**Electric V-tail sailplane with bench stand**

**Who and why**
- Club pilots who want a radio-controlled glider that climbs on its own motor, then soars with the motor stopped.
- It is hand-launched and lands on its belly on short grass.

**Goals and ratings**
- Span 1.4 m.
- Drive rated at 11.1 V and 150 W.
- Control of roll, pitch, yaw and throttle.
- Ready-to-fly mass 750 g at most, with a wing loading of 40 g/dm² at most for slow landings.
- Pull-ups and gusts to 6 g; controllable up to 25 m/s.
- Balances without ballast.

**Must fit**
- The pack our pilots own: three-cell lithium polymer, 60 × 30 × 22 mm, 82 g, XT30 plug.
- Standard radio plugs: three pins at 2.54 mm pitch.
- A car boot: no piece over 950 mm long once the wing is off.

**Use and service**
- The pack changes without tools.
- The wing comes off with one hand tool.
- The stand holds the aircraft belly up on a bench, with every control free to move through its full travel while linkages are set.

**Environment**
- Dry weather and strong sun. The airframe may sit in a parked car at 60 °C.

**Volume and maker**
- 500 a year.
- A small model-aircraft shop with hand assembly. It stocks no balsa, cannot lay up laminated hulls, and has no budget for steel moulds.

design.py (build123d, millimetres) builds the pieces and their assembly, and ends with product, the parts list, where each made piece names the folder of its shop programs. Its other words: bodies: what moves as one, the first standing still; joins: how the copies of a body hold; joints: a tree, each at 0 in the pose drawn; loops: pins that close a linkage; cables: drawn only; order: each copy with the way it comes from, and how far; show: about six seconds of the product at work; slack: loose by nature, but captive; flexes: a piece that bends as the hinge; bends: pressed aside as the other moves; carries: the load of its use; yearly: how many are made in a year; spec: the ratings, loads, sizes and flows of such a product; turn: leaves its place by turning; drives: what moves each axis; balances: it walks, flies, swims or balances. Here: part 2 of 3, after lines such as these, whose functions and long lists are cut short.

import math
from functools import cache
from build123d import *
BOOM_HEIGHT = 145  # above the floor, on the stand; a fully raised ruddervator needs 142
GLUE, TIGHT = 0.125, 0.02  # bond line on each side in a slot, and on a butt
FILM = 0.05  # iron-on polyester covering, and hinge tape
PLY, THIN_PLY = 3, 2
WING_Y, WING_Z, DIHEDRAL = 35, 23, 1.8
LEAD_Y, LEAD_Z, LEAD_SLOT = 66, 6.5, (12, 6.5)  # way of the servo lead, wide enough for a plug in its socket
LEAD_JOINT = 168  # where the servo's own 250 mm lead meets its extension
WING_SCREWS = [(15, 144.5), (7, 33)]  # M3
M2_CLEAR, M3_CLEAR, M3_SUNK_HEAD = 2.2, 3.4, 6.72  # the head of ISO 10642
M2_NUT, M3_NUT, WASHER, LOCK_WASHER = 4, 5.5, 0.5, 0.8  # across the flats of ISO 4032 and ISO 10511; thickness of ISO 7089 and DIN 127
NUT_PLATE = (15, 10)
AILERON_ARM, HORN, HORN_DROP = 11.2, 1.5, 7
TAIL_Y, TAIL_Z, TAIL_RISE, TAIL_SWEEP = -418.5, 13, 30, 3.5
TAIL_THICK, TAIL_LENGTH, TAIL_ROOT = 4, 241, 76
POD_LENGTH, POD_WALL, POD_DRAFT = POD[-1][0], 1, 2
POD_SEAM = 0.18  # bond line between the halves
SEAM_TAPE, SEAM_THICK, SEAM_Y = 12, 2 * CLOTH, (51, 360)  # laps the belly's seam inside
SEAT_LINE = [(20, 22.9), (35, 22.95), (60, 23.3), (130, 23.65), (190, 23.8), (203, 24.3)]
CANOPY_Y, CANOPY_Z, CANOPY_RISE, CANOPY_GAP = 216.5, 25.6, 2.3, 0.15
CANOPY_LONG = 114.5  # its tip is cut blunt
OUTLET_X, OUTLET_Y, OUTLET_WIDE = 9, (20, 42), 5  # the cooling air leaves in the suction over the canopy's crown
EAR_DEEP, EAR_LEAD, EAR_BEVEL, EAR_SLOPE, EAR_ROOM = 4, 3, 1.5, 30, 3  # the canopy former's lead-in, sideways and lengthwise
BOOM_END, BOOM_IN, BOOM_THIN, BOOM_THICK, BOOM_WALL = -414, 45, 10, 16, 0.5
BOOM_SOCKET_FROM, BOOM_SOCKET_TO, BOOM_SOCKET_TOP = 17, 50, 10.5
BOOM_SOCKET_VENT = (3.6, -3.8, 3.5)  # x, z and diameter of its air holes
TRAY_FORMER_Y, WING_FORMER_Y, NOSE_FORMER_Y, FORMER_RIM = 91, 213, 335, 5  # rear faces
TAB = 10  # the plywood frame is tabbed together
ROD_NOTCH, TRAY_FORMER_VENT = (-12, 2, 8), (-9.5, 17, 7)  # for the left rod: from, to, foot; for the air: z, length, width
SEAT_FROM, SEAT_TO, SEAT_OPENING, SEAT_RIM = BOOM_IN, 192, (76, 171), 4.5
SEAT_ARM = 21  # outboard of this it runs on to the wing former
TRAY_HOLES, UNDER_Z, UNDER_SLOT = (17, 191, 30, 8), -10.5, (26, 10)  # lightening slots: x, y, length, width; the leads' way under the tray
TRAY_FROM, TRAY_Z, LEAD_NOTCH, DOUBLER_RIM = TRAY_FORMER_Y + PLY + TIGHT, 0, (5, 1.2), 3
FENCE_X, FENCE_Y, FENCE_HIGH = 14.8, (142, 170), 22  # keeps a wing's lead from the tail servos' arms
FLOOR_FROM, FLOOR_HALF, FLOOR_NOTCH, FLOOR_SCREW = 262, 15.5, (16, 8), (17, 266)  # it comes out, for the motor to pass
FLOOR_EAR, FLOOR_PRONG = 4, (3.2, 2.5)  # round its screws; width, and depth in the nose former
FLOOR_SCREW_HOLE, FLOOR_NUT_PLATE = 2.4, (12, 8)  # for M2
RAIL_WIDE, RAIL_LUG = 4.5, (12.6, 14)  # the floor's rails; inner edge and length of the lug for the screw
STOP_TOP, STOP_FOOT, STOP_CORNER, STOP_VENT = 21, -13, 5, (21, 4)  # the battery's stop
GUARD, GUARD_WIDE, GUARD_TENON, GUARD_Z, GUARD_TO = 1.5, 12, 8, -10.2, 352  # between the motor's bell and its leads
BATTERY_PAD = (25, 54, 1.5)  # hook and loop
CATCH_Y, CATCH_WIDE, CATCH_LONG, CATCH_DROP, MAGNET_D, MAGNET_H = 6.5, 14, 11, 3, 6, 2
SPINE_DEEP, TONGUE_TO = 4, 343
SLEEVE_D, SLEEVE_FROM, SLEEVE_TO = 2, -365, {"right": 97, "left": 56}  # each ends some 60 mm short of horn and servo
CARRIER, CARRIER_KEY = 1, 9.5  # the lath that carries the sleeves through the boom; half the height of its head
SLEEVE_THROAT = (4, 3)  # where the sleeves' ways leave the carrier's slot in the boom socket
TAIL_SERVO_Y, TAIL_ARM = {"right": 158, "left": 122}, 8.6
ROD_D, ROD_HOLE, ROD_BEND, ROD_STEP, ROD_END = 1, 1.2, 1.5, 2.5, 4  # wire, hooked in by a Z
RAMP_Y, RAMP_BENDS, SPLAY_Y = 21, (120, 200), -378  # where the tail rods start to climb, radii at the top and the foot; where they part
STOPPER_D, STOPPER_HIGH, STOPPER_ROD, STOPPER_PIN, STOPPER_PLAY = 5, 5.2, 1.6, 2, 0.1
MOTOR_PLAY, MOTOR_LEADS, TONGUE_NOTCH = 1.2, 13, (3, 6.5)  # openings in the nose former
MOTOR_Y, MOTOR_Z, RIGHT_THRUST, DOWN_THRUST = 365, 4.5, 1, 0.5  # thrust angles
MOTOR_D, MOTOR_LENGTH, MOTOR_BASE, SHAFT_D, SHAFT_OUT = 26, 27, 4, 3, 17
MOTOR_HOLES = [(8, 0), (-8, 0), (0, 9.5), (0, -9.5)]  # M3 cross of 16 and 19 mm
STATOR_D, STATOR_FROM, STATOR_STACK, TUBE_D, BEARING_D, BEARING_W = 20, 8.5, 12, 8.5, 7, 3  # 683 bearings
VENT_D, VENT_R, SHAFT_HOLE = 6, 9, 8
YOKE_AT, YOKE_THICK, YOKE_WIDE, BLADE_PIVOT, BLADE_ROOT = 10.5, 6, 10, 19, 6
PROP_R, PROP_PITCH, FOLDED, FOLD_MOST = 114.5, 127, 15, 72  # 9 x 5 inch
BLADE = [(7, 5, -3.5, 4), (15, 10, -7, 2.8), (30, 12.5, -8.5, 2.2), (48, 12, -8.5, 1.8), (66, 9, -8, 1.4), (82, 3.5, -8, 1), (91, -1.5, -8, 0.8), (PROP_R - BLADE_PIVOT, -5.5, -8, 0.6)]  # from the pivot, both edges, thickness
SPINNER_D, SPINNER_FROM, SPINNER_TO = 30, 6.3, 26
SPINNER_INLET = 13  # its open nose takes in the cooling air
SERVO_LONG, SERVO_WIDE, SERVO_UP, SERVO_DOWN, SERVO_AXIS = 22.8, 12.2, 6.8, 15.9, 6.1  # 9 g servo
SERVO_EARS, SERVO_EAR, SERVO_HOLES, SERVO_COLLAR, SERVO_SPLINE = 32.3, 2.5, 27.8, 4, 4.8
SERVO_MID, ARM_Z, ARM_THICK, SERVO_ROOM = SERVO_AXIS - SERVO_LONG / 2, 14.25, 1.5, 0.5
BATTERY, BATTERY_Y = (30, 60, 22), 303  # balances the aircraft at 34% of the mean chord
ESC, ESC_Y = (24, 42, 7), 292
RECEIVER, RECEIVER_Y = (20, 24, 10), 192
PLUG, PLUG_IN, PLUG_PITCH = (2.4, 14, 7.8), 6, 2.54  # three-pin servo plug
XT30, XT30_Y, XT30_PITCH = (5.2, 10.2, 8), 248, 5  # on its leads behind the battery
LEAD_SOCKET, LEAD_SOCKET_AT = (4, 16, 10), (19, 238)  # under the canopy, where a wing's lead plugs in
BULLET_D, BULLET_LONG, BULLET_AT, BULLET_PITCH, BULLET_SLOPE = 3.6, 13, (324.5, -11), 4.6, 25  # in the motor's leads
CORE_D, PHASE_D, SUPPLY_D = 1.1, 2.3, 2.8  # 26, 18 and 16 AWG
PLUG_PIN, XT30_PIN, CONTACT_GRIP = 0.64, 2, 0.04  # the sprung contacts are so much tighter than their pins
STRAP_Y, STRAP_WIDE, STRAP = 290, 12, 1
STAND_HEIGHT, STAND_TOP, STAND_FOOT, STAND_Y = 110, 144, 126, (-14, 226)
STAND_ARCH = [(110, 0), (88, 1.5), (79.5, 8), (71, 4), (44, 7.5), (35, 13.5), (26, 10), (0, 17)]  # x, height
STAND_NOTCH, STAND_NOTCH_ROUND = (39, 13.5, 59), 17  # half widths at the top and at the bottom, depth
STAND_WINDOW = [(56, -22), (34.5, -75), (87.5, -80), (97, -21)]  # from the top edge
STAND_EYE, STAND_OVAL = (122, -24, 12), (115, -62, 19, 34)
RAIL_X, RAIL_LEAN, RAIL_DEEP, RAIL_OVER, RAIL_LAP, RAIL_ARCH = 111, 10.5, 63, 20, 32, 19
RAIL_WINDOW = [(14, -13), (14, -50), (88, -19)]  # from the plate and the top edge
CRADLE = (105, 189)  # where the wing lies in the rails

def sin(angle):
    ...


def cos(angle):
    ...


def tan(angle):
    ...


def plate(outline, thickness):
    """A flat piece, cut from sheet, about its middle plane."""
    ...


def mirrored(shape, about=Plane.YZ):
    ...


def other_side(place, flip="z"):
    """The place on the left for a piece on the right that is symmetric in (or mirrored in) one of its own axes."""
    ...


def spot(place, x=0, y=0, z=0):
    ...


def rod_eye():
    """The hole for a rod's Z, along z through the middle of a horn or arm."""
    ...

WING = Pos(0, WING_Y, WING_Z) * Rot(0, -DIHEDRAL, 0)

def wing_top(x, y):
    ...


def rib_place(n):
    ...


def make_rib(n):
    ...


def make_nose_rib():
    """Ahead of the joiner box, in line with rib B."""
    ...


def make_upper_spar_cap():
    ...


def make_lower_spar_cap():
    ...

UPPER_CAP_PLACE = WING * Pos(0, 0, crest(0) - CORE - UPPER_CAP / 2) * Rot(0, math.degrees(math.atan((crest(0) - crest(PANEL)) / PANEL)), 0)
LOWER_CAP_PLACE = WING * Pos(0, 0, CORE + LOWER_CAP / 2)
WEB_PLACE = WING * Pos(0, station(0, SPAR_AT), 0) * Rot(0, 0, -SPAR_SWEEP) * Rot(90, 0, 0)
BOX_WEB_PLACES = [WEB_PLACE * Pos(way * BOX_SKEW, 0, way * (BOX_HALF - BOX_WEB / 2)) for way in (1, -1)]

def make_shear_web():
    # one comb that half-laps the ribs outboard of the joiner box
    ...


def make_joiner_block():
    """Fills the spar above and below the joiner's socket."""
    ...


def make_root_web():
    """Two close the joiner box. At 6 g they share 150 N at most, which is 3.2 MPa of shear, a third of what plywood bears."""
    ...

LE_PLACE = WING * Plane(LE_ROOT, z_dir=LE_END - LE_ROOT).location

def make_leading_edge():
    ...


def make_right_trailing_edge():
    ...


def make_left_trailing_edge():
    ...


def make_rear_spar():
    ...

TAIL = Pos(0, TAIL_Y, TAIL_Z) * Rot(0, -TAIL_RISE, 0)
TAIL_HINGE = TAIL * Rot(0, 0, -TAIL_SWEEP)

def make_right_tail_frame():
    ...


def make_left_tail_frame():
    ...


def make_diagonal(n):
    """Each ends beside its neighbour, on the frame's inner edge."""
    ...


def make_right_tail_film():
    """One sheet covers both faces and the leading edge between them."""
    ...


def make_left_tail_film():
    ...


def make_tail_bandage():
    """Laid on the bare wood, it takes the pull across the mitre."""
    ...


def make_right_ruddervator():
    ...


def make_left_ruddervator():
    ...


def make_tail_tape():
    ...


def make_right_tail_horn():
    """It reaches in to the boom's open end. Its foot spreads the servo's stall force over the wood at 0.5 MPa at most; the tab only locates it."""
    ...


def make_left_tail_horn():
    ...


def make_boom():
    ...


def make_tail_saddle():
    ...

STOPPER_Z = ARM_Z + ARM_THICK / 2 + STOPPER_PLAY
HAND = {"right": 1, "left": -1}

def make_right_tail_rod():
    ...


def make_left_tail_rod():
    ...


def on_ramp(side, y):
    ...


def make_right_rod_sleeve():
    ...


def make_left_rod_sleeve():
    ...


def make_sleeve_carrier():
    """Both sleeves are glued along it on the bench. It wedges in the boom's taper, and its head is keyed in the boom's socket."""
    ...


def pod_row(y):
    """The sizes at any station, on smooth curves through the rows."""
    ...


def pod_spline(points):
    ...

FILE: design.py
def pod_points(y):
    belly, mid, top, wide, waist, shoulder = pod_row(y)
    low, high = mid - belly, top - mid
    section = [(0, belly), (wide * 0.5, mid - low * 0.866), (wide * 0.866, mid - low * 0.5), (wide, mid), (waist, mid + high * 0.38), (shoulder, mid + high * 0.7), (shoulder * 0.57, mid + high * 0.916), (0, top)]
    return [Vector(x, y, z) for x, z in section]


@cache
def pod_curve(y, depth=0):
    """The right half of the section at y, from belly to top, so deep under the outer face."""
    points = pod_points(y)
    if not depth:
        return pod_spline(points)
    outer, inner = pod_spline(points), []
    for k, (point, ahead) in enumerate(zip(points, pod_points(y + 0.1))):
        way = outer.tangent_at(point) if 0 < k < len(points) - 1 else Vector(1 if k == 0 else -1, 0, 0)
        out = Vector(way.Z, 0, -way.X)
        inner.append(point - out * depth * math.hypot(1, (ahead - point).dot(out) / 0.1))
    return pod_spline(inner)


def pod_stations(start, end):
    count = round((end - start) / 11)
    return [start + (end - start) * k / count for k in range(count + 1)]


def pod_wall(start, end):
    sections = []
    for y in pod_stations(start, end):
        outer, inner = pod_curve(y), pod_curve(y, POD_WALL)
        sections.append(Wire([outer, Edge.make_line(outer @ 1, inner @ 1), inner, Edge.make_line(inner @ 0, outer @ 0)]))
    return Solid.make_loft(sections)


def pod_inside(y, z, depth=POD_WALL + 0.03):
    """Half the width inside the pod."""
    curve, low, high = pod_curve(y, depth), 0, 1
    for _ in range(20):
        middle = (low + high) / 2
        low, high = (middle, high) if curve.position_at(middle).Z < z else (low, middle)
    return curve.position_at(low).X


def pod_section(y, depth=POD_WALL + 0.03):
    """The room inside at y as a face: X to the right, Y up."""
    right = pod_curve(y, depth)
    return Plane.XZ.offset(-y).to_local_coords(Face(Wire([right, right.mirror(Plane.YZ)])))


def across(y, thick):
    return Plane.XZ.offset(-y - thick / 2).location


def rim_z(y):
    return CANOPY_Z + (y - CANOPY_Y) * tan(CANOPY_RISE)


TRIM = [*SEAT_LINE, (CANOPY_Y, CANOPY_Z), (POD_LENGTH - 10, rim_z(POD_LENGTH - 10))]
CANOPY = Pos(0, CANOPY_Y, CANOPY_Z + CANOPY_GAP) * Rot(CANOPY_RISE, 0, 0)


@cache
def make_right_pod_half():
    with BuildPart() as half:
        add(pod_wall(0, POD_LENGTH))
        split(bisect_by=Plane.YZ.offset(POD_SEAM / 2))
        with BuildSketch(Plane.YZ):  # wing seat and hatch opening
            Polygon(*TRIM, (TRIM[-1][0], 60), (TRIM[0][0], 60), align=None)
        extrude(amount=50, both=True, mode=Mode.SUBTRACT)
    return half.part


def make_left_pod_half():
    return mirrored(make_right_pod_half())


SEAM_DEPTH = POD_WALL + 0.04


def belly_arch(y, depth):
    """The section's lowest part, from left to right, a little wider than the tape."""
    curve = pod_curve(y, depth)
    half = [curve.position_at(k * (SEAM_TAPE / 2 + 2) / 4 / curve.length) for k in range(1, 5)]
    return Edge.make_spline([*(Vector(-p.X, y, p.Z) for p in half[::-1]), curve @ 0, *half], parameters=list(range(2 * len(half) + 1)))


def lofted_skin(arch, stations, outer, inner):
    """A skin between two depths, lofted through its arches."""
    pairs = [(arch(y, outer), arch(y, inner)) for y in stations]
    return Solid.make_loft([Wire([a, Edge.make_line(a @ 1, b @ 1), b, Edge.make_line(b @ 0, a @ 0)]) for a, b in pairs])


def make_seam_tape():
    with BuildPart() as tape:
        add(lofted_skin(belly_arch, pod_stations(*SEAM_Y), SEAM_DEPTH, SEAM_DEPTH + SEAM_THICK))
        Box(SEAM_TAPE, 3 * POD_LENGTH, 80, mode=Mode.INTERSECT)
    return tape.part


def canopy_arch(y, depth):
    """The section's upper part, from left to right."""
    half = [pod_curve(y, depth).position_at(t / 16) for t in range(8, 17)]
    return Edge.make_spline([*(Vector(-p.X, y, p.Z) for p in half[:-1]), *half[::-1]], parameters=list(range(2 * len(half) - 1)))


@cache
def make_canopy():
    with BuildPart() as canopy:
        add(CANOPY.inverse() * lofted_skin(canopy_arch, pod_stations(CANOPY_Y - 10, POD_LENGTH - 10), 0, POD_WALL))
        Box(80, CANOPY_LONG, 40, align=(Align.CENTER, Align.MIN, Align.MIN), mode=Mode.INTERSECT)
        with BuildSketch():
            with Locations(*[(way * OUTLET_X, sum(OUTLET_Y) / 2) for way in (1, -1)]):
                SlotCenterToCenter(OUTLET_Y[1] - OUTLET_Y[0], OUTLET_WIDE, rotation=90)
        extrude(amount=40, mode=Mode.SUBTRACT)
    return canopy.part


CANOPY_FORMER_Y = CANOPY_Y + 0.1
CATCH_TOP = rim_z(CANOPY_Y + CATCH_Y) - CATCH_DROP  # where the two magnets meet


EAR_FOOT, EAR_RISE = CATCH_TOP - EAR_DEEP, EAR_BEVEL / tan(EAR_SLOPE)


def canopy_former_outline():
    half, foot = pod_inside(CANOPY_FORMER_Y + THIN_PLY, CANOPY_Z + 0.2) - 0.3, EAR_FOOT
    with BuildSketch(mode=Mode.PRIVATE) as outline:
        add(pod_section(CANOPY_FORMER_Y))
        add(pod_section(CANOPY_FORMER_Y + THIN_PLY), mode=Mode.INTERSECT)
        right = [(half - EAR_LEAD, foot), (half, CANOPY_Z - 1), (half, 60)]
        Polygon(*right, *[(-x, z) for x, z in right[::-1]], align=None, mode=Mode.INTERSECT)
        with Locations((0, CATCH_TOP + 0.1)):
            Rectangle(CATCH_WIDE + 2 * EAR_ROOM, 2 * EAR_DEEP, align=(Align.CENTER, Align.MAX), mode=Mode.SUBTRACT)
    return outline.sketch


def make_canopy_former():
    """Closes the canopy's rear. Its tapered and bevelled ears steer it home between the pod's walls and past the wing former."""
    rear = THIN_PLY / 2
    with BuildPart() as former:
        extrude(canopy_former_outline(), amount=THIN_PLY / 2, both=True)
        with BuildSketch(Plane.YZ):
            Polygon((EAR_FOOT, rear - EAR_BEVEL), (EAR_FOOT + EAR_RISE, rear), (EAR_FOOT, rear), align=None)
        extrude(amount=40, both=True, mode=Mode.SUBTRACT)
    return former.part


def make_canopy_spine():
    """Glued under the canopy's roof; its tongue tucks under the nose."""
    start = CANOPY_FORMER_Y + THIN_PLY + TIGHT
    roof = [(y, (pod_curve(y, POD_WALL + 0.08) @ 1).Z) for y in pod_stations(start, TONGUE_TO)]
    with BuildSketch() as spine:
        with BuildLine():
            Spline(*roof)
            under = Spline(*[(y, z - SPINE_DEEP) for y, z in roof[2:]])
            Line(roof[-1], under @ 1)
            seat = CATCH_TOP + THIN_PLY + 0.04
            Polyline(roof[0], (start, seat), (start + CATCH_LONG - 2, seat), under @ 0)
        make_face()
    return plate(spine.sketch, THIN_PLY)


def catch_plate(start):
    with BuildSketch() as catch:
        with Locations((0, start)):
            Rectangle(CATCH_WIDE, CANOPY_Y + CATCH_LONG + 1 - start, align=(Align.CENTER, Align.MIN))
        fillet(catch.vertices().group_by(Axis.Y)[-1], 4)
        with Locations((0, CANOPY_Y + CATCH_Y)):
            Circle(MAGNET_D / 2 + GLUE, mode=Mode.SUBTRACT)
    return plate(catch.sketch, THIN_PLY)


def make_pod_catch():
    """Tenoned through the wing former."""
    return catch_plate(WING_FORMER_Y)


def make_canopy_catch():
    return catch_plate(CANOPY_FORMER_Y + THIN_PLY + TIGHT)


MOTOR = Pos(0, MOTOR_Y, MOTOR_Z) * Rot(-DOWN_THRUST, 0, -RIGHT_THRUST) * Rot(-90, 0, 0)  # z along the shaft, y down


def make_motor_bulkhead():
    with BuildSketch() as bulkhead:
        Circle(pod_inside(MOTOR_Y + PLY + 0.2, MOTOR_Z))
        Circle(SHAFT_HOLE / 2, mode=Mode.SUBTRACT)
        with Locations(*MOTOR_HOLES):
            Circle(M3_CLEAR / 2, mode=Mode.SUBTRACT)
        with PolarLocations(VENT_R, 4, 45):
            Circle(VENT_D / 2, mode=Mode.SUBTRACT)
    return plate(bulkhead.sketch, PLY)


def former_blank(y, top):
    with BuildSketch(mode=Mode.PRIVATE) as blank:
        add(pod_section(y))
        add(pod_section(y + PLY), mode=Mode.INTERSECT)
        with Locations((0, top)):
            Rectangle(80, 60, align=(Align.CENTER, Align.MIN), mode=Mode.SUBTRACT)
    return blank.sketch


def over_seats(inboard=0):
    """The room of the wing seats and above them, outboard of a station."""
    with BuildSketch(mode=Mode.PRIVATE) as room:
        right = [(x, WING_Z - PLY / cos(DIHEDRAL) - TIGHT + x * tan(DIHEDRAL)) for x in (inboard, 40)]
        Polygon(*right, (40, 60), (inboard, 60), align=None)
        mirror(about=Plane.YZ)
    return room.sketch


def over_tape(y):
    with BuildSketch(mode=Mode.PRIVATE) as notch:
        with Locations((0, max(belly_z(y + along) for along in (0, PLY)) + SEAM_THICK + 0.1)):
            Rectangle(SEAM_TAPE + 1, 5, align=(Align.CENTER, Align.MAX))
    return notch.sketch


def belly_z(y):
    """Inside the pod, at the seam tape's edge."""
    return (belly_arch(y, SEAM_DEPTH) & Plane.YZ.offset(SEAM_TAPE / 2)).Z


def sleeve_way(side, start, end):
    """The slot that a sleeve needs where it climbs through a wall."""
    low, high = (on_ramp(side, y) for y in (start, end))
    with BuildSketch(mode=Mode.PRIVATE) as slot:
        SlotArc(Edge.make_line((low.X, low.Z), (high.X, high.Z)), SLEEVE_D + 0.15)
    return slot.sketch


def make_boom_socket():
    """A closed ring round the boom, bonded to both halves over some 1900 mm2, so that the boom doesn't pry at their seam.

    The boom stops on its front wall, which carries the wing seats and keys the sleeves' carrier."""
    with BuildPart() as socket:
        loft([Plane.XZ.offset(-y) * pod_section(y, POD_WALL + GLUE) for y in pod_stations(BOOM_SOCKET_FROM, BOOM_SOCKET_TO)])
        with BuildSketch(Plane.XZ):
            Circle(BOOM_THICK / 2 + 0.1)
            with Locations((0, BOOM_SOCKET_TOP)):
                Rectangle(40, 30, align=(Align.CENTER, Align.MIN))
        extrude(amount=-BOOM_IN, mode=Mode.SUBTRACT)
        with BuildSketch(Plane.XZ.offset(-BOOM_IN)):  # through the front wall
            add(over_seats())
            Rectangle(CARRIER + 2 * GLUE, 2 * (CARRIER_KEY + GLUE))
            Rectangle(*SLEEVE_THROAT, align=(Align.CENTER, Align.MIN))
            for side in HAND:
                add(sleeve_way(side, RAMP_Y, BOOM_SOCKET_TO))
            with Locations(*[(way * BOOM_SOCKET_VENT[0], BOOM_SOCKET_VENT[1]) for way in (1, -1)]):
                Circle(BOOM_SOCKET_VENT[2] / 2)
        extrude(amount=BOOM_IN - BOOM_SOCKET_TO, mode=Mode.SUBTRACT)
    return socket.part


def make_tray_former():
    """Carries the wing seats, the tray's rear tab and the end of the right sleeve."""
    start, end, foot = ROD_NOTCH
    with BuildSketch() as former:
        add(former_blank(TRAY_FORMER_Y, WING_Z))
        add(over_seats(), mode=Mode.SUBTRACT)
        with Locations((start, foot)):
            RectangleRounded(end - start, 30, 3, align=Align.MIN, mode=Mode.SUBTRACT)
        add(sleeve_way("right", TRAY_FORMER_Y, TRAY_FORMER_Y + PLY), mode=Mode.SUBTRACT)
        with Locations((0, TRAY_Z - PLY / 2)):
            Rectangle(TAB + 2 * GLUE, PLY + 2 * GLUE, mode=Mode.SUBTRACT)
        with Locations((0, TRAY_FORMER_VENT[0])):
            SlotOverall(*TRAY_FORMER_VENT[1:], mode=Mode.SUBTRACT)
        add(over_tape(TRAY_FORMER_Y), mode=Mode.SUBTRACT)
    return plate(former.sketch, PLY)


FLOOR_TOP = TRAY_Z - BATTERY_PAD[2]
RAIL_TOP = FLOOR_TOP - THIN_PLY
FLOOR_RAIL_Z = (RAIL_TOP - PLY, RAIL_TOP)


def rail_inside(y):
    """The floor rail's inner edge; the battery's stop and strap pass between the two."""
    return pod_inside(y, FLOOR_RAIL_Z[0]) - RAIL_WIDE


def make_wing_former():
    """The tray, the wing seats, the floor's rails and the catch are all let into it."""
    half = pod_inside(WING_FORMER_Y, 8) - FORMER_RIM
    with BuildSketch() as former:
        add(former_blank(WING_FORMER_Y, CATCH_TOP + CATCH_DROP))
        add(over_seats(SEAT_ARM - GLUE), mode=Mode.SUBTRACT)
        with Locations((0, CATCH_TOP - THIN_PLY / 2)):
            Rectangle(CATCH_WIDE + 2 * GLUE, THIN_PLY + 2 * GLUE, mode=Mode.SUBTRACT)
        with Locations((0, TRAY_Z)):  # the receiver and its leads pass above the tray
            RectangleRounded(2 * half, CATCH_TOP - TRAY_Z - FORMER_RIM, 5, align=(Align.CENTER, Align.MIN), mode=Mode.SUBTRACT)
            Rectangle(TAB + 2 * GLUE, 2 * (PLY + TIGHT), mode=Mode.SUBTRACT)
        with Locations((0, UNDER_Z)):  # the tail servos' leads pass below it
            SlotOverall(*UNDER_SLOT, mode=Mode.SUBTRACT)
        with Locations(*[(way * (rail_inside(WING_FORMER_Y) - GLUE + RAIL_WIDE), RAIL_TOP - PLY / 2) for way in (1, -1)]):
            Rectangle(2 * RAIL_WIDE, PLY + 2 * GLUE, mode=Mode.SUBTRACT)
        add(over_tape(WING_FORMER_Y), mode=Mode.SUBTRACT)
    return plate(former.sketch, PLY)


def make_nose_former():
    """Backs the battery's stop and holds the floor's prongs. The motor passes through it, and its leads through the open foot."""
    with BuildSketch() as former:
        add(former_blank(NOSE_FORMER_Y, 40))
        with Locations((0, MOTOR_Z)):
            Circle(MOTOR_D / 2 + MOTOR_PLAY, mode=Mode.SUBTRACT)
            Rectangle(MOTOR_LEADS, 40, align=(Align.CENTER, Align.MAX), mode=Mode.SUBTRACT)
        with Locations((0, FLOOR_TOP - THIN_PLY / 2)):
            Rectangle(2 * FLOOR_HALF + 4 * GLUE, THIN_PLY + 2 * GLUE, mode=Mode.SUBTRACT)
        with Locations((0, (pod_curve(NOSE_FORMER_Y + PLY, POD_WALL) @ 1).Z)):  # for the canopy's tongue
            Rectangle(TONGUE_NOTCH[0], 2 * TONGUE_NOTCH[1], mode=Mode.SUBTRACT)
    return plate(former.sketch, PLY)


def side_line(start, end, heights, less=0):
    """Points along the inner wall, for a plate between two heights."""
    return [(min(pod_inside(y, z) for z in heights) - less, y) for y in pod_stations(start, end)]


def make_wing_seat():
    """One half, under each panel. The boom's socket and two formers set its incidence and dihedral."""
    heights, centre, shift = (WING_Z - PLY + 0.3, WING_Z + 0.9), TIGHT, Vector(-0.1, -WING_Y)
    outer = [Vector(point) + shift for point in side_line(SEAT_FROM, WING_FORMER_Y + PLY, heights)]
    inner = [Vector(point) + shift for point in side_line(SEAT_OPENING[0] + 6, SEAT_OPENING[1] - 6, heights, SEAT_RIM)]
    rear, front, end = (y - WING_Y for y in (*SEAT_OPENING, SEAT_TO))
    with BuildSketch() as seat:
        with BuildLine():
            Spline(*outer)
            Spline(*inner)
            Polyline(outer[0], (centre, outer[0].Y), (centre, rear), (inner[0].X - 6, rear))
            Polyline(outer[-1], (SEAT_ARM, outer[-1].Y), (SEAT_ARM, end + 6))
            TangentArc((SEAT_ARM, end + 6), (SEAT_ARM - 6, end), tangent=(0, -1))
            Polyline((SEAT_ARM - 6, end), (centre, end), (centre, front), (inner[-1].X - 6, front))
            TangentArc((inner[0].X - 6, rear), inner[0], tangent=(1, 0))
            TangentArc((inner[-1].X - 6, front), inner[-1], tangent=(1, 0))
        make_face()
        with Locations(*WING_SCREWS):
            Circle(M3_CLEAR / 2, mode=Mode.SUBTRACT)
    return plate(seat.sketch, PLY)


def nut_holder(size, flats, thick):
    """Keeps a nut from turning."""
    with BuildSketch() as holder:
        SlotOverall(*size)
        RegularPolygon(flats / 2 + GLUE, 6, major_radius=False, mode=Mode.SUBTRACT)
    return plate(holder.sketch, thick)


def make_nut_plate():
    return nut_holder(NUT_PLATE, M3_NUT, PLY)


def deck(start, end, thick):
    """The outline of a level plate from wall to wall."""
    right = side_line(start, end, (TRAY_Z - thick, TRAY_Z))
    left = [(-x, y) for x, y in right]
    with BuildSketch(mode=Mode.PRIVATE) as outline:
        with BuildLine():
            Spline(*right)
            Spline(*left)
            Line(right[0], left[0])
            Line(right[-1], left[-1])
        make_face()
    return outline.sketch


SERVO_SCREWS = [y + SERVO_MID + way * SERVO_HOLES / 2 for y in TAIL_SERVO_Y.values() for way in (1, -1)]


def servo_windows():
    """For two 9 g servos: the case, the notch for the lead, and an open slot for each screw."""
    with BuildSketch(mode=Mode.PRIVATE) as windows:
        with Locations(*[(0, y + SERVO_MID) for y in TAIL_SERVO_Y.values()]):
            Rectangle(SERVO_WIDE + SERVO_ROOM, SERVO_LONG + SERVO_ROOM)
            Rectangle(LEAD_NOTCH[0], (SERVO_LONG + SERVO_ROOM) / 2 + LEAD_NOTCH[1], align=(Align.CENTER, Align.MIN))
            SlotCenterToCenter(SERVO_HOLES, M2_CLEAR, rotation=90)
    return windows.sketch


def make_servo_tray():
    with BuildSketch() as tray:
        add(deck(TRAY_FROM, WING_FORMER_Y - TIGHT, PLY))
        with Locations((0, TRAY_FORMER_Y)):
            Rectangle(TAB, WING_FORMER_Y + PLY - TRAY_FORMER_Y, align=(Align.CENTER, Align.MIN))
        with Locations(*[(way * FENCE_X, sum(FENCE_Y) / 2) for way in (1, -1)]):
            Rectangle(THIN_PLY + 2 * GLUE, TAB + 2 * GLUE, mode=Mode.SUBTRACT)
        add(servo_windows(), mode=Mode.SUBTRACT)
        with Locations(*[(way * TRAY_HOLES[0], TRAY_HOLES[1]) for way in (1, -1)]):
            SlotOverall(*TRAY_HOLES[2:], rotation=90, mode=Mode.SUBTRACT)
    return plate(tray.sketch, PLY)


def make_tray_doubler():
    """Under the tray; it keeps the servos' nuts from turning."""
    with BuildSketch() as doubler:
        with Locations((0, sum(SERVO_SCREWS) / len(SERVO_SCREWS))):
            RectangleRounded(SERVO_WIDE + 2 * DOUBLER_RIM, max(SERVO_SCREWS) - min(SERVO_SCREWS) + M2_NUT + 2 * DOUBLER_RIM, DOUBLER_RIM)
        add(servo_windows(), mode=Mode.SUBTRACT)
        with Locations(*[(0, y) for y in SERVO_SCREWS]):
            RegularPolygon(M2_NUT / 2 + GLUE, 6, major_radius=False, mode=Mode.SUBTRACT)
        with Locations(*[(0, y + SERVO_MID) for y in TAIL_SERVO_Y.values()]):
            Rectangle(M2_NUT, SERVO_HOLES, mode=Mode.SUBTRACT)
    return plate(doubler.sketch, THIN_PLY)


def make_lead_fence():
    """With the pod's wall it makes a channel, in which a wing's lead runs forward."""
    with BuildSketch() as fence:
        Rectangle(FENCE_Y[1] - FENCE_Y[0], FENCE_HIGH, align=(Align.CENTER, Align.MIN))
        fillet(fence.vertices().group_by(Axis.Y)[-1], 3)
        Rectangle(TAB, PLY, align=(Align.CENTER, Align.MAX))
    return plate(fence.sketch, THIN_PLY)


def make_floor_rail():
    """Ties the nose former to the wing former, and stiffens the wall beside the hatch."""
    outer = side_line(WING_FORMER_Y, NOSE_FORMER_Y - TIGHT, FLOOR_RAIL_Z)
    inner = [(rail_inside(y), y) for y in (WING_FORMER_Y, FLOOR_SCREW[1], STRAP_Y + STRAP_WIDE, NOSE_FORMER_Y - TIGHT)]
    with BuildSketch() as rail:
        with BuildLine():
            Spline(*outer)
            Polyline(outer[0], *inner, outer[-1])
        make_face()
        with Locations((RAIL_LUG[0], FLOOR_SCREW[1])):
            RectangleRounded(inner[1][0] + RAIL_WIDE - 1 - RAIL_LUG[0], RAIL_LUG[1], 2, align=(Align.MIN, Align.CENTER))
        with Locations(FLOOR_SCREW):
            Circle(FLOOR_SCREW_HOLE / 2, mode=Mode.SUBTRACT)
    return plate(rail.sketch, PLY)


def make_floor_nut_plate():
    return nut_holder(FLOOR_NUT_PLATE, M2_NUT, THIN_PLY)


STOP_Y = NOSE_FORMER_Y - THIN_PLY  # its rear face, on which the battery bears


def make_battery_floor():
    """Its prongs slide into the nose former, and two screws hold its rear."""
    prong, deep = FLOOR_PRONG
    with BuildSketch() as floor:
        with Locations((0, FLOOR_FROM)):
            Rectangle(2 * FLOOR_HALF, NOSE_FORMER_Y + deep - FLOOR_FROM, align=(Align.CENTER, Align.MIN))
        chamfer(floor.vertices().group_by(Axis.Y)[-1], 1)
        with Locations((0, FLOOR_SCREW[1])):
            SlotCenterToCenter(2 * FLOOR_SCREW[0], 2 * FLOOR_EAR)
            with GridLocations(2 * FLOOR_SCREW[0], 0, 2, 1):
                Circle(FLOOR_SCREW_HOLE / 2, mode=Mode.SUBTRACT)
        with Locations((0, STOP_Y - TIGHT)):
            Rectangle(2 * (FLOOR_HALF - prong), 10, align=(Align.CENTER, Align.MIN), mode=Mode.SUBTRACT)
        with Locations((0, FLOOR_FROM)):
            RectangleRounded(FLOOR_NOTCH[0], 2 * FLOOR_NOTCH[1], 2, mode=Mode.SUBTRACT)
    return plate(floor.sketch, THIN_PLY)


def make_battery_stop():
    """A wall between the cells and the motor's bell. Its slot aims the cooling air at the controller, and its foot carries the guard of the motor's leads."""
    with BuildSketch() as stop:
        for half, foot, top in ((FLOOR_HALF, FLOOR_TOP, STOP_TOP), (rail_inside(NOSE_FORMER_Y) - 0.5, STOP_FOOT, FLOOR_TOP)):
            with Locations((0, foot)):
                Rectangle(2 * half, top - foot, align=(Align.CENTER, Align.MIN))
        levels = stop.vertices().group_by(Axis.Y)
        fillet(levels[0] + levels[-1], STOP_CORNER)
        with Locations((0, FLOOR_TOP - THIN_PLY / 2)):
            with GridLocations(2 * FLOOR_HALF, 0, 2, 1):
                Rectangle(2 * (FLOOR_PRONG[0] + GLUE), THIN_PLY + 2 * GLUE, mode=Mode.SUBTRACT)
        with Locations((0, RAIL_TOP)):
            SlotOverall(*STOP_VENT, align=(Align.CENTER, Align.MAX), mode=Mode.SUBTRACT)
        with Locations((0, GUARD_Z)):
            Rectangle(GUARD_TENON + 2 * GLUE, GUARD + 2 * GLUE, mode=Mode.SUBTRACT)
    return plate(stop.sketch, THIN_PLY)


def make_lead_guard():
    """Glued square in the battery's stop, it slides in under the spinning bell, and its round tip pins the motor's leads to the belly."""
    shoulder = NOSE_FORMER_Y + TIGHT
    with BuildSketch() as guard:
        with Locations((0, shoulder)):
            Rectangle(GUARD_WIDE, GUARD_TO - GUARD_WIDE / 2 - shoulder, align=(Align.CENTER, Align.MIN))
            Rectangle(GUARD_TENON, shoulder - STOP_Y, align=(Align.CENTER, Align.MAX))
        with Locations((0, GUARD_TO - GUARD_WIDE / 2)):
            Circle(GUARD_WIDE / 2)
    return plate(guard.sketch, GUARD)


# ---------------------------------------------------------------- bought: motor and propeller

UP = (Align.CENTER, Align.CENTER, Align.MIN)
DOWN = (Align.CENTER, Align.CENTER, Align.MAX)
TUBE_END = STATOR_FROM + STATOR_STACK + 1


def make_motor_base():
    with BuildPart() as base:
        Cylinder(MOTOR_D / 2, MOTOR_BASE, align=DOWN)
        chamfer(base.edges().sort_by(Axis.Z)[-1], 0.6)
        Cylinder(TUBE_D / 2, TUBE_END, align=DOWN)
        Cylinder(BEARING_D / 2 - 0.7, TUBE_END, align=DOWN, mode=Mode.SUBTRACT)
        with Locations((0, 0, 0), (0, 0, BEARING_W - TUBE_END)):
            Cylinder(BEARING_D / 2, BEARING_W, align=DOWN, mode=Mode.SUBTRACT)
        with Locations(*MOTOR_HOLES):
            Cylinder(1.5, MOTOR_BASE, align=DOWN, mode=Mode.SUBTRACT)
        with PolarLocations(VENT_R, 4, 45):
            Cylinder(VENT_D / 2, MOTOR_BASE, align=DOWN, mode=Mode.SUBTRACT)
    return base.part


def make_motor_stator():
    """Twelve wound teeth."""
    with BuildPart() as stator:
        with BuildSketch(Plane.XY.offset(-STATOR_FROM)):
            Circle(STATOR_D / 2)
            with PolarLocations(STATOR_D / 2 - 1.5, 12, 15):
                Rectangle(5, 1, mode=Mode.SUBTRACT)
            Circle(TUBE_D / 2, mode=Mode.SUBTRACT)
        extrude(amount=-STATOR_STACK)
        with Locations((0, 0, -STATOR_FROM - STATOR_STACK / 2)):
            with PolarLocations(STATOR_D / 2 - 2.7, 12):
                Box(3.4, 2.6, STATOR_STACK + 4)
    return stator.part


def make_motor_bearing():
    with BuildPart() as bearing:
        Cylinder(BEARING_D / 2, BEARING_W, align=DOWN)
        Cylinder(SHAFT_D / 2 + 0.02, BEARING_W, align=DOWN, mode=Mode.SUBTRACT)
    return bearing.part

def make_motor_bell():
    """Steel ring, fourteen magnets, end plate, shaft and its clip."""
    with BuildPart() as bell:
        with Locations((0, 0, -MOTOR_LENGTH)):
            Cylinder(MOTOR_D / 2, MOTOR_LENGTH - MOTOR_BASE - 0.6, align=UP)
        chamfer(bell.edges().sort_by(Axis.Z)[0], 1.2)
        with Locations((0, 0, 2.5 - MOTOR_LENGTH)):
            Cylinder(MOTOR_D / 2 - 1, MOTOR_LENGTH, align=UP, mode=Mode.SUBTRACT)
        with Locations((0, 0, -STATOR_FROM - STATOR_STACK / 2)):
            with PolarLocations(STATOR_D / 2 + 1.3, 14):
                Box(2, 3.8, STATOR_STACK)
        with Locations((0, 0, -MOTOR_LENGTH)):
            with PolarLocations(8, 5):
                Cylinder(2.2, 2.5, align=UP, mode=Mode.SUBTRACT)
            Cylinder(SHAFT_D / 2, MOTOR_LENGTH + SHAFT_OUT, align=UP)
            Cylinder(2.2, MOTOR_LENGTH - TUBE_END - 0.1, align=UP)
        with Locations((0, 0, 0.1)):
            Cylinder(2.5, 0.5, align=UP)
    return bell.part


YOKE_FRONT = YOKE_AT + YOKE_THICK / 2
COLLET_END = 21.5


def make_propeller_collet():
    """Slit cone and M5 stem, with its nut; it grips the 3 mm shaft as the nut draws it into the yoke."""
    with BuildPart() as collet:
        with BuildSketch(Plane.XZ):
            Polygon((0, 5.5), (3.7, 5.5), (2.5, YOKE_FRONT - 1), (2.5, COLLET_END), (0, COLLET_END), align=None)
        revolve(axis=Axis.Z)
        with BuildSketch(Plane.XY.offset(YOKE_FRONT)):
            RegularPolygon(4, 6, major_radius=False)
        extrude(amount=3)
        Cylinder(SHAFT_D / 2 - 0.02, SHAFT_OUT + 0.5, align=UP, mode=Mode.SUBTRACT)
        Box(0.6, 10, YOKE_FRONT - 1, align=UP, mode=Mode.SUBTRACT)
    return collet.part


def make_propeller_yoke():
    with BuildPart() as yoke:
        with BuildSketch(Plane.XZ):
            with Locations((0, YOKE_AT)):
                SlotCenterToCenter(2 * BLADE_PIVOT, YOKE_THICK)
        extrude(amount=YOKE_WIDE / 2, both=True)
        with Locations(*[(way * BLADE_PIVOT, 0, YOKE_AT) for way in (1, -1)]):
            Box(8.4, BLADE_ROOT + 0.2, YOKE_THICK, mode=Mode.SUBTRACT)
            Cylinder(1, YOKE_WIDE + 1.6, rotation=(90, 0, 0))  # pivot pins
        with BuildSketch(Plane.XZ):
            Polygon((0, 5.5), (3.7, 5.5), (2.5, YOKE_FRONT - 1), (2.5, COLLET_END), (0, COLLET_END), align=None)
        revolve(axis=Axis.Z, mode=Mode.SUBTRACT)
    return yoke.part


def make_spinner():
    """Open at the nose: the air passes its spokes and the yoke, and goes on through the motor."""
    with BuildPart() as spinner:
        for wall, mode in ((0, Mode.ADD), (1.2, Mode.SUBTRACT)):
            with BuildSketch(Plane.XZ):
                with BuildLine():
                    lip = SPINNER_INLET / 2 + 1.2 - wall
                    Spline((SPINNER_D / 2 - wall, SPINNER_FROM), (lip, SPINNER_TO), tangents=[(-0.1, 1), (-0.7, 1)])
                    Polyline((lip, SPINNER_TO), (0, SPINNER_TO), (0, SPINNER_FROM), (SPINNER_D / 2 - wall, SPINNER_FROM))
                make_face()
            revolve(axis=Axis.Z, mode=mode)
        with BuildSketch(Plane.XY.offset(COLLET_END)):  # hub on the collet's end, and two spokes
            Circle(2.5)
        extrude(amount=SPINNER_TO - COLLET_END - 1)
        with Locations((0, 0, SPINNER_TO - 1)):
            Box(SPINNER_INLET + 3.4, 1.2, 2, align=DOWN)
        Box(SPINNER_D + 2, YOKE_WIDE + 0.2, YOKE_FRONT, align=UP, mode=Mode.SUBTRACT)
    return spinner.part


def make_propeller_blade():
    """Along x from its pivot; z is forward."""
    sections = []
    for x, lead, trail, thick in BLADE:
        angle = math.degrees(math.atan(PROP_PITCH / (2 * math.pi * (x + BLADE_PIVOT))))
        frame = Plane((x, 0, 0), x_dir=(0, cos(angle), sin(angle)), z_dir=(1, 0, 0))
        with BuildSketch(frame) as section:
            with Locations(((lead + trail) / 2, 0)):
                Ellipse((lead - trail) / 2, thick / 2)
        sections.append(section.sketch)
    with BuildPart() as blade:
        loft(sections)
        with BuildSketch(Plane.XZ):
            with Locations((BLADE[0][0] / 2 - 0.5, 0)):
                SlotCenterToCenter(BLADE[0][0] - 1, YOKE_THICK + 0.4)
            Circle(1.05, mode=Mode.SUBTRACT)
        extrude(amount=BLADE_ROOT / 2, both=True)
    return blade.part


BLADE_PLACES = [MOTOR * Rot(0, 0, turn) * Pos(BLADE_PIVOT, 0, YOKE_AT) * Rot(0, FOLDED, 0) for turn in (0, 180)]

# ---------------------------------------------------------------- bought: servos, radio and supply

SERVO_TOP = SERVO_UP + SERVO_COLLAR
SERVO_LEAD = (SERVO_AXIS, 0, 4 - SERVO_DOWN)


@cache
def make_servo_case():
    """Holds the motor, four spur stages, the potentiometer and the board."""
    with BuildPart() as case:
        with Locations((SERVO_MID, 0, -SERVO_DOWN)):
            Box(SERVO_LONG, SERVO_WIDE, SERVO_UP + SERVO_DOWN, align=UP)
        fillet(case.edges().filter_by(Axis.Z), 0.6)
        with BuildSketch():
            with Locations((SERVO_MID, 0)):
                RectangleRounded(SERVO_EARS, SERVO_WIDE, 1)
                with GridLocations(SERVO_HOLES, 0, 2, 1):
                    Circle(1.05, mode=Mode.SUBTRACT)
        extrude(amount=SERVO_EAR)
        with BuildSketch(Plane.XY.offset(SERVO_UP)):
            Circle(5.8)
            with Locations((-6.6, 0)):
                Circle(2.8)
        extrude(amount=SERVO_COLLAR)
        with Locations((0, 0, SERVO_TOP)):
            Hole(SERVO_SPLINE / 2 + 0.05, 3)
        with Locations(SERVO_LEAD):
            Box(3, 3.9, 1.7, mode=Mode.SUBTRACT)
    return case.part


@cache
def make_servo_arm():
    """The splined output with its screw and its arm, cut short beyond the second hole; both holes are opened with a drill, and the outer one is countersunk."""
    with BuildPart() as arm:
        with Locations((0, 0, SERVO_TOP - 2.9)):
            Cylinder(SERVO_SPLINE / 2, 4, align=UP)
        with Locations((0, 0, SERVO_TOP + 0.3)):
            Cylinder(3.5, ARM_Z + ARM_THICK / 2 - SERVO_TOP - 0.3, align=UP)
        with BuildSketch(Plane.XY.offset(ARM_Z)):
            Polygon((0, -2.8), (AILERON_ARM, -1.8), (AILERON_ARM, 1.8), (0, 2.8), align=None)
            with Locations((AILERON_ARM, 0)):
                Circle(1.8)
            with Locations((TAIL_ARM, 0)):
                Circle((STOPPER_PIN + STOPPER_PLAY) / 2, mode=Mode.SUBTRACT)
        extrude(amount=ARM_THICK / 2, both=True)
        with Locations((AILERON_ARM, 0, ARM_Z)):
            add(rod_eye(), mode=Mode.SUBTRACT)
        with Locations((0, 0, ARM_Z + ARM_THICK / 2)):
            Cylinder(1.8, 1, align=UP)
            with Locations((0, 0, 0.4)):
                Box(2.4, 0.5, 1, align=UP, mode=Mode.SUBTRACT)
                Box(0.5, 2.4, 1, align=UP, mode=Mode.SUBTRACT)
    return arm.part


TAIL_SERVO = {side: Pos(0, y, TRAY_Z) * Rot(0, 0, 90) for side, y in TAIL_SERVO_Y.items()}
TAIL_SERVO_ARM = {"right": TAIL_SERVO["right"] * Rot(0, 0, -90), "left": TAIL_SERVO["left"] * Rot(0, 0, 90)}
STOPPERS = [place * Pos(TAIL_ARM, 0, STOPPER_Z) for place in TAIL_SERVO_ARM.values()]
STOPPER_NECK = ARM_THICK + 2 * STOPPER_PLAY  # the nut seats here, and leaves it free to swivel
PLUG_X = [(k - 2) * PLUG_PITCH for k in range(5)]  # left aileron, left tail, throttle, right tail, right aileron
PLUG_Y, PLUG_Z = RECEIVER_Y + RECEIVER[1] / 2, TRAY_Z + RECEIVER[2] / 2


def make_linkage_stopper():
    """It swivels in the servo's arm; its set screw clamps the rod where the ruddervator stands at neutral."""
    with BuildPart() as stopper:
        Cylinder(STOPPER_D / 2, STOPPER_HIGH, align=UP)
        Cylinder(STOPPER_PIN / 2, STOPPER_NECK + 2.2, align=DOWN)
        with Locations((0, 0, STOPPER_ROD + (ROD_HOLE - ROD_D) / 2)):
            Cylinder(ROD_HOLE / 2, STOPPER_D, rotation=(90, 0, 0), mode=Mode.SUBTRACT)
        with Locations((0, 0, STOPPER_ROD)):
            Cylinder(1.5, STOPPER_HIGH, align=UP, mode=Mode.SUBTRACT)
    return stopper.part


def make_battery():
    # its balance lead, for charging outside the aircraft, is left off
    with BuildPart() as battery:
        Box(*BATTERY, align=UP)
        fillet(battery.edges(), 2)
    return battery.part


def make_battery_pad():
    # the hook half on the floor and the loop half on the pack, as one
    with BuildPart() as pad:
        Box(*BATTERY_PAD, align=DOWN)
    return pad.part


def make_speed_controller():
    """Board with six transistor pairs, heat spreader, regulator and input capacitor, in shrink sleeve."""
    wide, long, high = ESC
    with BuildPart() as controller:
        with Locations((0, 4, 0)):
            Box(wide, long - 8, high, align=DOWN)
        fillet(controller.edges().filter_by(Axis.Y), 2.5)
        with Locations((0, 4.5 - long / 2, -high / 2)):
            Cylinder(high / 2, 13, rotation=(0, 90, 0))
            with Locations((0, 3, 0)):
                Box(13, 3, 2)
    return controller.part


def make_receiver():
    """Five channels on three-pin rows of 2.54 mm pitch, in a shrouded socket."""
    with BuildPart() as receiver:
        Box(*RECEIVER, align=UP)
        fillet(receiver.edges().filter_by(Axis.Y), 0.8)
        with Locations((0, RECEIVER[1] / 2, RECEIVER[2] / 2)):
            with Locations(*[(x, 0, 0) for x in PLUG_X]):
                Box(PLUG_PITCH + 0.01, 2 * PLUG_IN, PLUG[2] + 0.1, mode=Mode.SUBTRACT)
        with Locations(*[(x, RECEIVER[1] / 2 - 3.5, RECEIVER[2] / 2 + k * PLUG_PITCH) for x in PLUG_X for k in (-1, 0, 1)]):
            Box(PLUG_PIN, 5, PLUG_PIN)
    return receiver.part


def make_servo_plug():
    with BuildPart() as plug:
        with Locations((0, PLUG[1] / 2 - PLUG_IN, 0)):
            Box(*PLUG)
        chamfer(plug.edges().filter_by(Axis.Y).group_by(Axis.X)[-1], 0.5)  # its key
        with Locations(*[(0, -3.2, k * PLUG_PITCH) for k in (-1, 0, 1)]):
            Box(PLUG_PIN - CONTACT_GRIP, 5.6, PLUG_PIN - CONTACT_GRIP, mode=Mode.SUBTRACT)
    return plug.part


def make_lead_socket():
    """The end of an extension lead, with its mouth at y = 0."""
    with BuildPart() as socket:
        Box(*LEAD_SOCKET, align=(Align.CENTER, Align.MAX, Align.CENTER))
        Box(PLUG[0] + 0.1, 2 * PLUG_IN, PLUG[2] + 0.1, mode=Mode.SUBTRACT)
        with Locations(*[(0, -3.5, k * PLUG_PITCH) for k in (-1, 0, 1)]):
            Box(PLUG_PIN, 5, PLUG_PIN)
    return socket.part


LEAD_SOCKETS = [Pos(way * LEAD_SOCKET_AT[0], LEAD_SOCKET_AT[1] - LEAD_SOCKET[1] / 2, PLUG_Z) * Rot(0, 0, 180) for way in (1, -1)]
WING_SOCKET = WING * Plane((LEAD_JOINT, LEAD_Y, LEAD_Z), x_dir=(0, 0, 1), z_dir=(0, 1, 0)).location
WING_SOCKETS = [WING_SOCKET, other_side(WING_SOCKET)]
BULLETS = [Pos(k * BULLET_PITCH, *BULLET_AT) * Rot(-90 - BULLET_SLOPE, 0, 0) for k in (-1, 0, 1)]


def make_motor_connector():
    # a 2 mm plug and its socket as one sleeve on the lead
    with BuildPart() as connector:
        Cylinder(BULLET_D / 2, BULLET_LONG)
        chamfer(connector.edges().filter_by(GeomType.CIRCLE), 0.4)
        Cylinder(PHASE_D / 2, BULLET_LONG, mode=Mode.SUBTRACT)
    return connector.part


XT30_PLACE = Pos(0, XT30_Y, TRAY_Z + 1) * Rot(0, 0, 90)


def xt30_outline(less):
    with BuildSketch(mode=Mode.PRIVATE) as outline:
        Rectangle(XT30[0] - 2 * less, XT30[1] - 2 * less)
        chamfer(outline.vertices().group_by(Axis.Y)[-1], 1.2 - less / 2)  # its key
    return outline.sketch


def make_battery_socket():
    with BuildPart() as socket:
        extrude(xt30_outline(0), amount=XT30[2] / 2 + 1, both=True)
        extrude(xt30_outline(0.7), amount=XT30[2], mode=Mode.SUBTRACT)
        with GridLocations(0, XT30_PITCH, 1, 2):
            Cylinder(XT30_PIN / 2, 4, align=UP)
    return socket.part


def make_battery_plug():
    with BuildPart() as plug:
        extrude(xt30_outline(0.7), amount=XT30[2] / 2 + 1)
        with BuildSketch(Plane.XY.offset(XT30[2] / 2 + 1)):
            add(xt30_outline(0))
        extrude(amount=6)
        with GridLocations(0, XT30_PITCH, 1, 2):
            Cylinder((XT30_PIN - CONTACT_GRIP) / 2, 4.5, align=UP, mode=Mode.SUBTRACT)
    return plug.part


def make_battery_strap():
    """Hook-and-loop tape round battery, floor and controller."""
    knee, low = RAIL_TOP - 2, RAIL_TOP - ESC[2]
    with BuildPart() as strap:
        with BuildSketch(Plane.XZ):
            for grow, mode in ((STRAP, Mode.ADD), (0, Mode.SUBTRACT)):
                with BuildLine():
                    right = [(BATTERY[0] / 2 + grow, BATTERY[2] + grow), (FLOOR_HALF + grow, knee - grow / 3), (ESC[0] / 2 + grow * 0.7, low - grow)]
                    FilletPolyline(*right, *[(-x, z) for x, z in right[::-1]], radius=2 + grow, close=True)
                make_face(mode=mode)
        extrude(amount=STRAP_WIDE / 2, both=True)
    return strap.part


# ---------------------------------------------------------------- standard parts

def screw(d, length, head_d, head_high, recess):
    with BuildPart() as part:
        Cylinder(head_d / 2, head_high, align=UP)
        fillet(part.edges().sort_by(Axis.Z)[-1], head_high * 0.75)
        Cylinder(d / 2, length, align=DOWN)
        with BuildSketch(Plane.XY.offset(head_high)):
            RegularPolygon(recess / 2, 6, major_radius=False)
        extrude(amount=-1, mode=Mode.SUBTRACT)
    return part.part


def make_wing_screw():
    with BuildPart() as part:  # ISO 10642
        Cone(1.5, M3_SUNK_HEAD / 2, M3_SUNK_HEAD / 2 - 1.5, align=DOWN)
        Cylinder(1.5, 16, align=DOWN)
        with BuildSketch():
            RegularPolygon(1, 6, major_radius=False)
        extrude(amount=-1.1, mode=Mode.SUBTRACT)
    return part.part


def make_motor_screw():
    return screw(3, 8, 5.7, 1.65, 2)  # ISO 7380


def make_servo_screw():
    return screw(2, 8, 4, 1.6, 1.3)  # ISO 7045


def make_stopper_screw():
    with BuildPart() as part:  # ISO 4026
        Cylinder(1.5, 3, align=DOWN)
        with BuildSketch():
            RegularPolygon(0.75, 6, major_radius=False)
        extrude(amount=-1.2, mode=Mode.SUBTRACT)
    return part.part


def nut(d, flats, high, collar=0):
    with BuildPart() as part:
        with BuildSketch():
            RegularPolygon(flats / 2, 6, major_radius=False)
        extrude(amount=high)
        Cylinder(flats * 0.45, high + collar, align=UP)
        Cylinder(d / 2, high + collar, align=UP, mode=Mode.SUBTRACT)
    return part.part


def make_seat_nut():
    return nut(3, M3_NUT, 2.4, 1.6)  # ISO 10511


def make_small_nut():
    return nut(2, M2_NUT, 1.6)  # ISO 4032


def make_washer():
    with BuildPart() as washer:  # ISO 7089
        Cylinder(3.5, WASHER, align=UP)
        Hole(1.6)
    return washer.part


def make_lock_washer():
    with BuildPart() as washer:  # DIN 127 B, pressed flat
        Cylinder(3.1, LOCK_WASHER, align=UP)
        Hole(1.8)
        with Locations(Location((3.1, 0, LOCK_WASHER / 2), (30, 0, 0))):
            Box(3.1, 0.25, 4 * LOCK_WASHER, mode=Mode.SUBTRACT)
    return washer.part


def make_magnet():
    with BuildPart() as magnet:
        Cylinder(MAGNET_D / 2, MAGNET_H, align=UP)
    return magnet.part


# ---------------------------------------------------------------- stand

AIR = Pos(0, 0, BOOM_HEIGHT) * Rot(0, 180, 0)  # the aircraft lies on its back
RAIL_PLACE = Pos(RAIL_X, 0, STAND_HEIGHT) * Rot(0, RAIL_LEAN, 0) * Plane.YZ.location


def rounded(corners):
    """A closed outline through (x, y, radius) corners."""
    with BuildSketch(mode=Mode.PRIVATE) as outline:
        with BuildLine():
            FilletPolyline(*[corner[:2] for corner in corners], radius=[corner[2] for corner in corners], close=True)
        make_face()
    return outline.sketch


def make_stand_plate():
    wide, narrow, deep = STAND_NOTCH
    right = [*((x, y, 6) for x, y in STAND_ARCH[-2::-1]), (STAND_FOOT, 0, 3), (STAND_TOP, STAND_HEIGHT, 4), (wide, STAND_HEIGHT, STAND_NOTCH_ROUND), (narrow, STAND_HEIGHT - deep, STAND_NOTCH_ROUND)]
    with BuildSketch() as cut_outs:
        add(rounded([(x, y, 8) for x, y in STAND_WINDOW]))
        with Locations(STAND_EYE[:2]):
            Circle(STAND_EYE[2] / 2)
        with Locations(STAND_OVAL[:2]):
            Ellipse(STAND_OVAL[2] / 2, STAND_OVAL[3] / 2, rotation=-RAIL_LEAN)
        with Locations((RAIL_X, 0)):
            Rectangle(PLY + 2 * GLUE, 2 * RAIL_LAP, rotation=-RAIL_LEAN)
        mirror(about=Plane.YZ)
    with BuildSketch() as cradle:
        add(rounded([(*STAND_ARCH[-1], 20), *right, *((-x, y, radius) for x, y, radius in right[::-1])]))
        with Locations((0, STAND_HEIGHT)):
            add(cut_outs.sketch, mode=Mode.SUBTRACT)
    return plate(cradle.sketch, PLY)


def cradle_line():
    """The rail's top edge under the wing's upper surface; its inner corner carries."""
    points = []
    for y in range(CRADLE[0], CRADLE[1] + 1, 7):
        v = -14
        for _ in range(3):
            corner = spot(RAIL_PLACE, y, v, -PLY / 2)
            local = spot(WING.inverse(), corner.X, y, BOOM_HEIGHT - corner.Z)
            v += (local.Z - wing_top(local.X, local.Y) - 0.03) / cos(RAIL_LEAN)
        points.append((y, v))
    return points


def make_stand_rail():
    rear, front = STAND_Y
    middle, cradle = (rear + front) / 2, cradle_line()
    with BuildSketch() as rail:
        with BuildLine():
            Spline(*cradle)
            ThreePointArc((rear + 4, 0), (rear + 67, -4.5), cradle[0])
            ThreePointArc(cradle[-1], (front - 17, -4.8), (front - 4, 0))
            FilletPolyline((rear + 4, 0), (rear - RAIL_OVER, 0), (rear - RAIL_OVER + 3, -RAIL_DEEP), (rear + 8, -RAIL_DEEP), radius=3)
            FilletPolyline((front - 4, 0), (front + RAIL_OVER, 0), (front + RAIL_OVER - 3, -RAIL_DEEP), (front - 8, -RAIL_DEEP), radius=3)
            ThreePointArc((rear + 8, -RAIL_DEEP), (middle, RAIL_ARCH - RAIL_DEEP), (front - 8, -RAIL_DEEP))
        make_face()
        for y, inward in ((rear, 1), (front, -1)):
            add(rounded([(y + inward * along, v, 6) for along, v in RAIL_WINDOW[::inward]]), mode=Mode.SUBTRACT)
        with Locations(*[(y, -RAIL_LAP) for y in STAND_Y]):
            Rectangle(PLY + 2 * GLUE, RAIL_DEEP, align=(Align.CENTER, Align.MAX), mode=Mode.SUBTRACT)
    return plate(rail.sketch, PLY)


# ---------------------------------------------------------------- assembly

def both(place, piece, flip="z"):
    """A copy on the right, then one on the left."""
    return [AIR * place * piece, AIR * other_side(place, flip) * piece]


LEFT_WING, LEFT_TAIL, LEFT_HINGE = (other_side(place, "x") for place in (WING, TAIL, TAIL_HINGE))

if __name__ == "__main__":
    rear_spar = make_rear_spar()
    wing_screw, motor_screw, servo_screw, stopper_screw = make_wing_screw(), make_motor_screw(), make_servo_screw(), make_stopper_screw()
    seat_nut, small_nut, washer, lock_washer, nut_plate = make_seat_nut(), make_small_nut(), make_washer(), make_lock_washer(), make_nut_plate()
    stopper, lead_socket, connector = make_linkage_stopper(), make_lead_socket(), make_motor_connector()
    blade, bearing, magnet, plug = make_propeller_blade(), make_motor_bearing(), make_magnet(), make_servo_plug()
    root_web, stand_plate, stand_rail = make_root_web(), make_stand_plate(), make_stand_rail()
    assembly = Compound(children=[
        AIR * make_right_pod_half(),  # Right pod half-1
        AIR * make_left_pod_half(),  # Left pod half-1
        AIR * make_seam_tape(),  # Seam tape-1
        AIR * MOTOR * Pos(0, 0, PLY / 2) * make_motor_bulkhead(),  # Motor bulkhead-1
        AIR * across(WING_FORMER_Y, PLY) * make_wing_former(),  # Wing former-1
        AIR * across(TRAY_FORMER_Y, PLY) * make_tray_former(),  # Tray former-1
        AIR * make_boom_socket(),  # Boom socket-1
        AIR * across(NOSE_FORMER_Y, PLY) * make_nose_former(),  # Nose former-1
        *both(Pos(0, 0, RAIL_TOP - PLY / 2), make_floor_rail()),  # Floor rail
        AIR * Pos(0, 0, TRAY_Z - PLY / 2) * make_servo_tray(),  # Servo tray-1
        AIR * Pos(0, 0, TRAY_Z - PLY - THIN_PLY / 2) * make_tray_doubler(),  # Tray doubler-1
        *[AIR * Pos(0, y, TRAY_Z - PLY) * Rot(180, 0, 0) * small_nut for y in SERVO_SCREWS],  # Servo nut
        *both(Plane.YZ.offset(FENCE_X).location * Pos(sum(FENCE_Y) / 2, TRAY_Z), make_lead_fence()),  # Lead fence
        AIR * Pos(0, 0, FLOOR_TOP - THIN_PLY / 2) * make_battery_floor(),  # Battery floor-1
        AIR * across(STOP_Y, THIN_PLY) * make_battery_stop(),  # Battery stop-1
        AIR * Pos(0, 0, GUARD_Z) * make_lead_guard(),  # Lead guard-1
        *both(Pos(*FLOOR_SCREW, FLOOR_TOP), servo_screw, "y"),  # Floor screw
        *both(Pos(*FLOOR_SCREW, FLOOR_RAIL_Z[0] - THIN_PLY / 2) * Rot(0, 0, 90), make_floor_nut_plate()),  # Floor nut plate
        *both(Pos(*FLOOR_SCREW, FLOOR_RAIL_Z[0]) * Rot(180, 0, 90), small_nut, "y"),  # Floor nut
        *both(WING * Pos(0, 0, -PLY / 2), make_wing_seat()),  # Wing seat
        *[copy for at in WING_SCREWS for copy in both(WING * Pos(*at, -PLY) * Rot(180, 0, 90), seat_nut, "y")],  # Seat nut
        *[copy for at in WING_SCREWS for copy in both(WING * Pos(*at, -PLY * 1.5) * Rot(0, 0, 90), nut_plate)],  # Nut plate
        AIR * Pos(0, 0, CATCH_TOP - THIN_PLY / 2) * make_pod_catch(),  # Pod catch-1
        AIR * CANOPY * make_canopy(),  # Canopy-1
        AIR * across(CANOPY_FORMER_Y, THIN_PLY) * make_canopy_former(),  # Canopy former-1
        AIR * Plane.YZ.location * make_canopy_spine(),  # Canopy spine-1
        AIR * Pos(0, 0, CATCH_TOP + THIN_PLY / 2 + TIGHT) * make_canopy_catch(),  # Canopy catch-1
        *[AIR * Pos(0, CANOPY_Y + CATCH_Y, z) * magnet for z in (CATCH_TOP - MAGNET_H, CATCH_TOP + TIGHT)],  # Magnet
        AIR * make_boom(),  # Boom-1
        AIR * Plane.YZ.location * make_sleeve_carrier(),  # Sleeve carrier-1
        AIR * make_right_rod_sleeve(),  # Right rod sleeve-1
        AIR * make_left_rod_sleeve(),  # Left rod sleeve-1
        AIR * make_tail_saddle(),  # Tail saddle-1
        AIR * TAIL * make_right_tail_frame(),  # Right tail frame-1
        AIR * LEFT_TAIL * make_left_tail_frame(),  # Left tail frame-1
        AIR * Pos(0, TAIL_Y, TAIL_Z) * make_tail_bandage(),  # Tail bandage-1
        *both(TAIL * Pos(0, 0, -TAIL_THICK / 2), make_diagonal(0)),  # Diagonal A
        *both(TAIL * Pos(0, 0, -TAIL_THICK / 2), make_diagonal(1)),  # Diagonal B
        *both(TAIL * Pos(0, 0, -TAIL_THICK / 2), make_diagonal(2)),  # Diagonal C
        *both(TAIL * Pos(0, 0, -TAIL_THICK / 2), make_diagonal(3)),  # Diagonal D
        AIR * TAIL * make_right_tail_film(),  # Right tail film-1
        AIR * LEFT_TAIL * make_left_tail_film(),  # Left tail film-1
        AIR * TAIL_HINGE * Pos(0, 0, FILM) * make_right_ruddervator(),  # Right ruddervator-1
        AIR * LEFT_HINGE * Pos(0, 0, FILM) * make_left_ruddervator(),  # Left ruddervator-1
        *both(TAIL_HINGE * Pos(0, 0, FILM * 1.5), make_tail_tape()),  # Tail hinge tape
        AIR * TAIL_HINGE * Pos(0, 0, FILM) * make_right_tail_horn(),  # Right tail horn-1
        AIR * LEFT_HINGE * Pos(0, 0, FILM) * make_left_tail_horn(),  # Left tail horn-1
        AIR * make_right_tail_rod(),  # Right tail rod-1
        AIR * make_left_tail_rod(),  # Left tail rod-1
        *both(rib_place(0), make_rib(0)),  # Rib A
        *both(rib_place(1), make_rib(1)),  # Rib B
        *both(rib_place(1), make_nose_rib()),  # Nose rib
        *both(rib_place(2), make_rib(2)),  # Rib C
        *both(rib_place(3), make_rib(3)),  # Rib D
        *both(rib_place(4), make_rib(4)),  # Rib E
        *both(rib_place(5), make_rib(5)),  # Rib F
        *both(rib_place(6), make_rib(6)),  # Rib G
        *both(rib_place(7), make_rib(7)),  # Rib H
        *both(rib_place(8), make_rib(8)),  # Rib I
        *both(rib_place(9), make_rib(9)),  # Rib J
        *both(rib_place(10), make_rib(10)),  # Rib K
        *both(rib_place(11), make_rib(11)),  # Rib L
        *both(rib_place(12), make_rib(12)),  # Rib M
        *both(UPPER_CAP_PLACE, make_upper_spar_cap()),  # Upper spar cap
        *both(LOWER_CAP_PLACE, make_lower_spar_cap()),  # Lower spar cap
        *both(WEB_PLACE, make_shear_web()),  # Shear web
        *both(WEB_PLACE, make_joiner_block()),  # Joiner block
        *[copy for place in BOX_WEB_PLACES for copy in both(place, root_web)],  # Root web
        *both(LE_PLACE, make_leading_edge(), "x"),  # Leading edge
        AIR * WING * make_right_trailing_edge(),  # Right trailing edge-1
        AIR * LEFT_WING * make_left_trailing_edge(),  # Left trailing edge-1
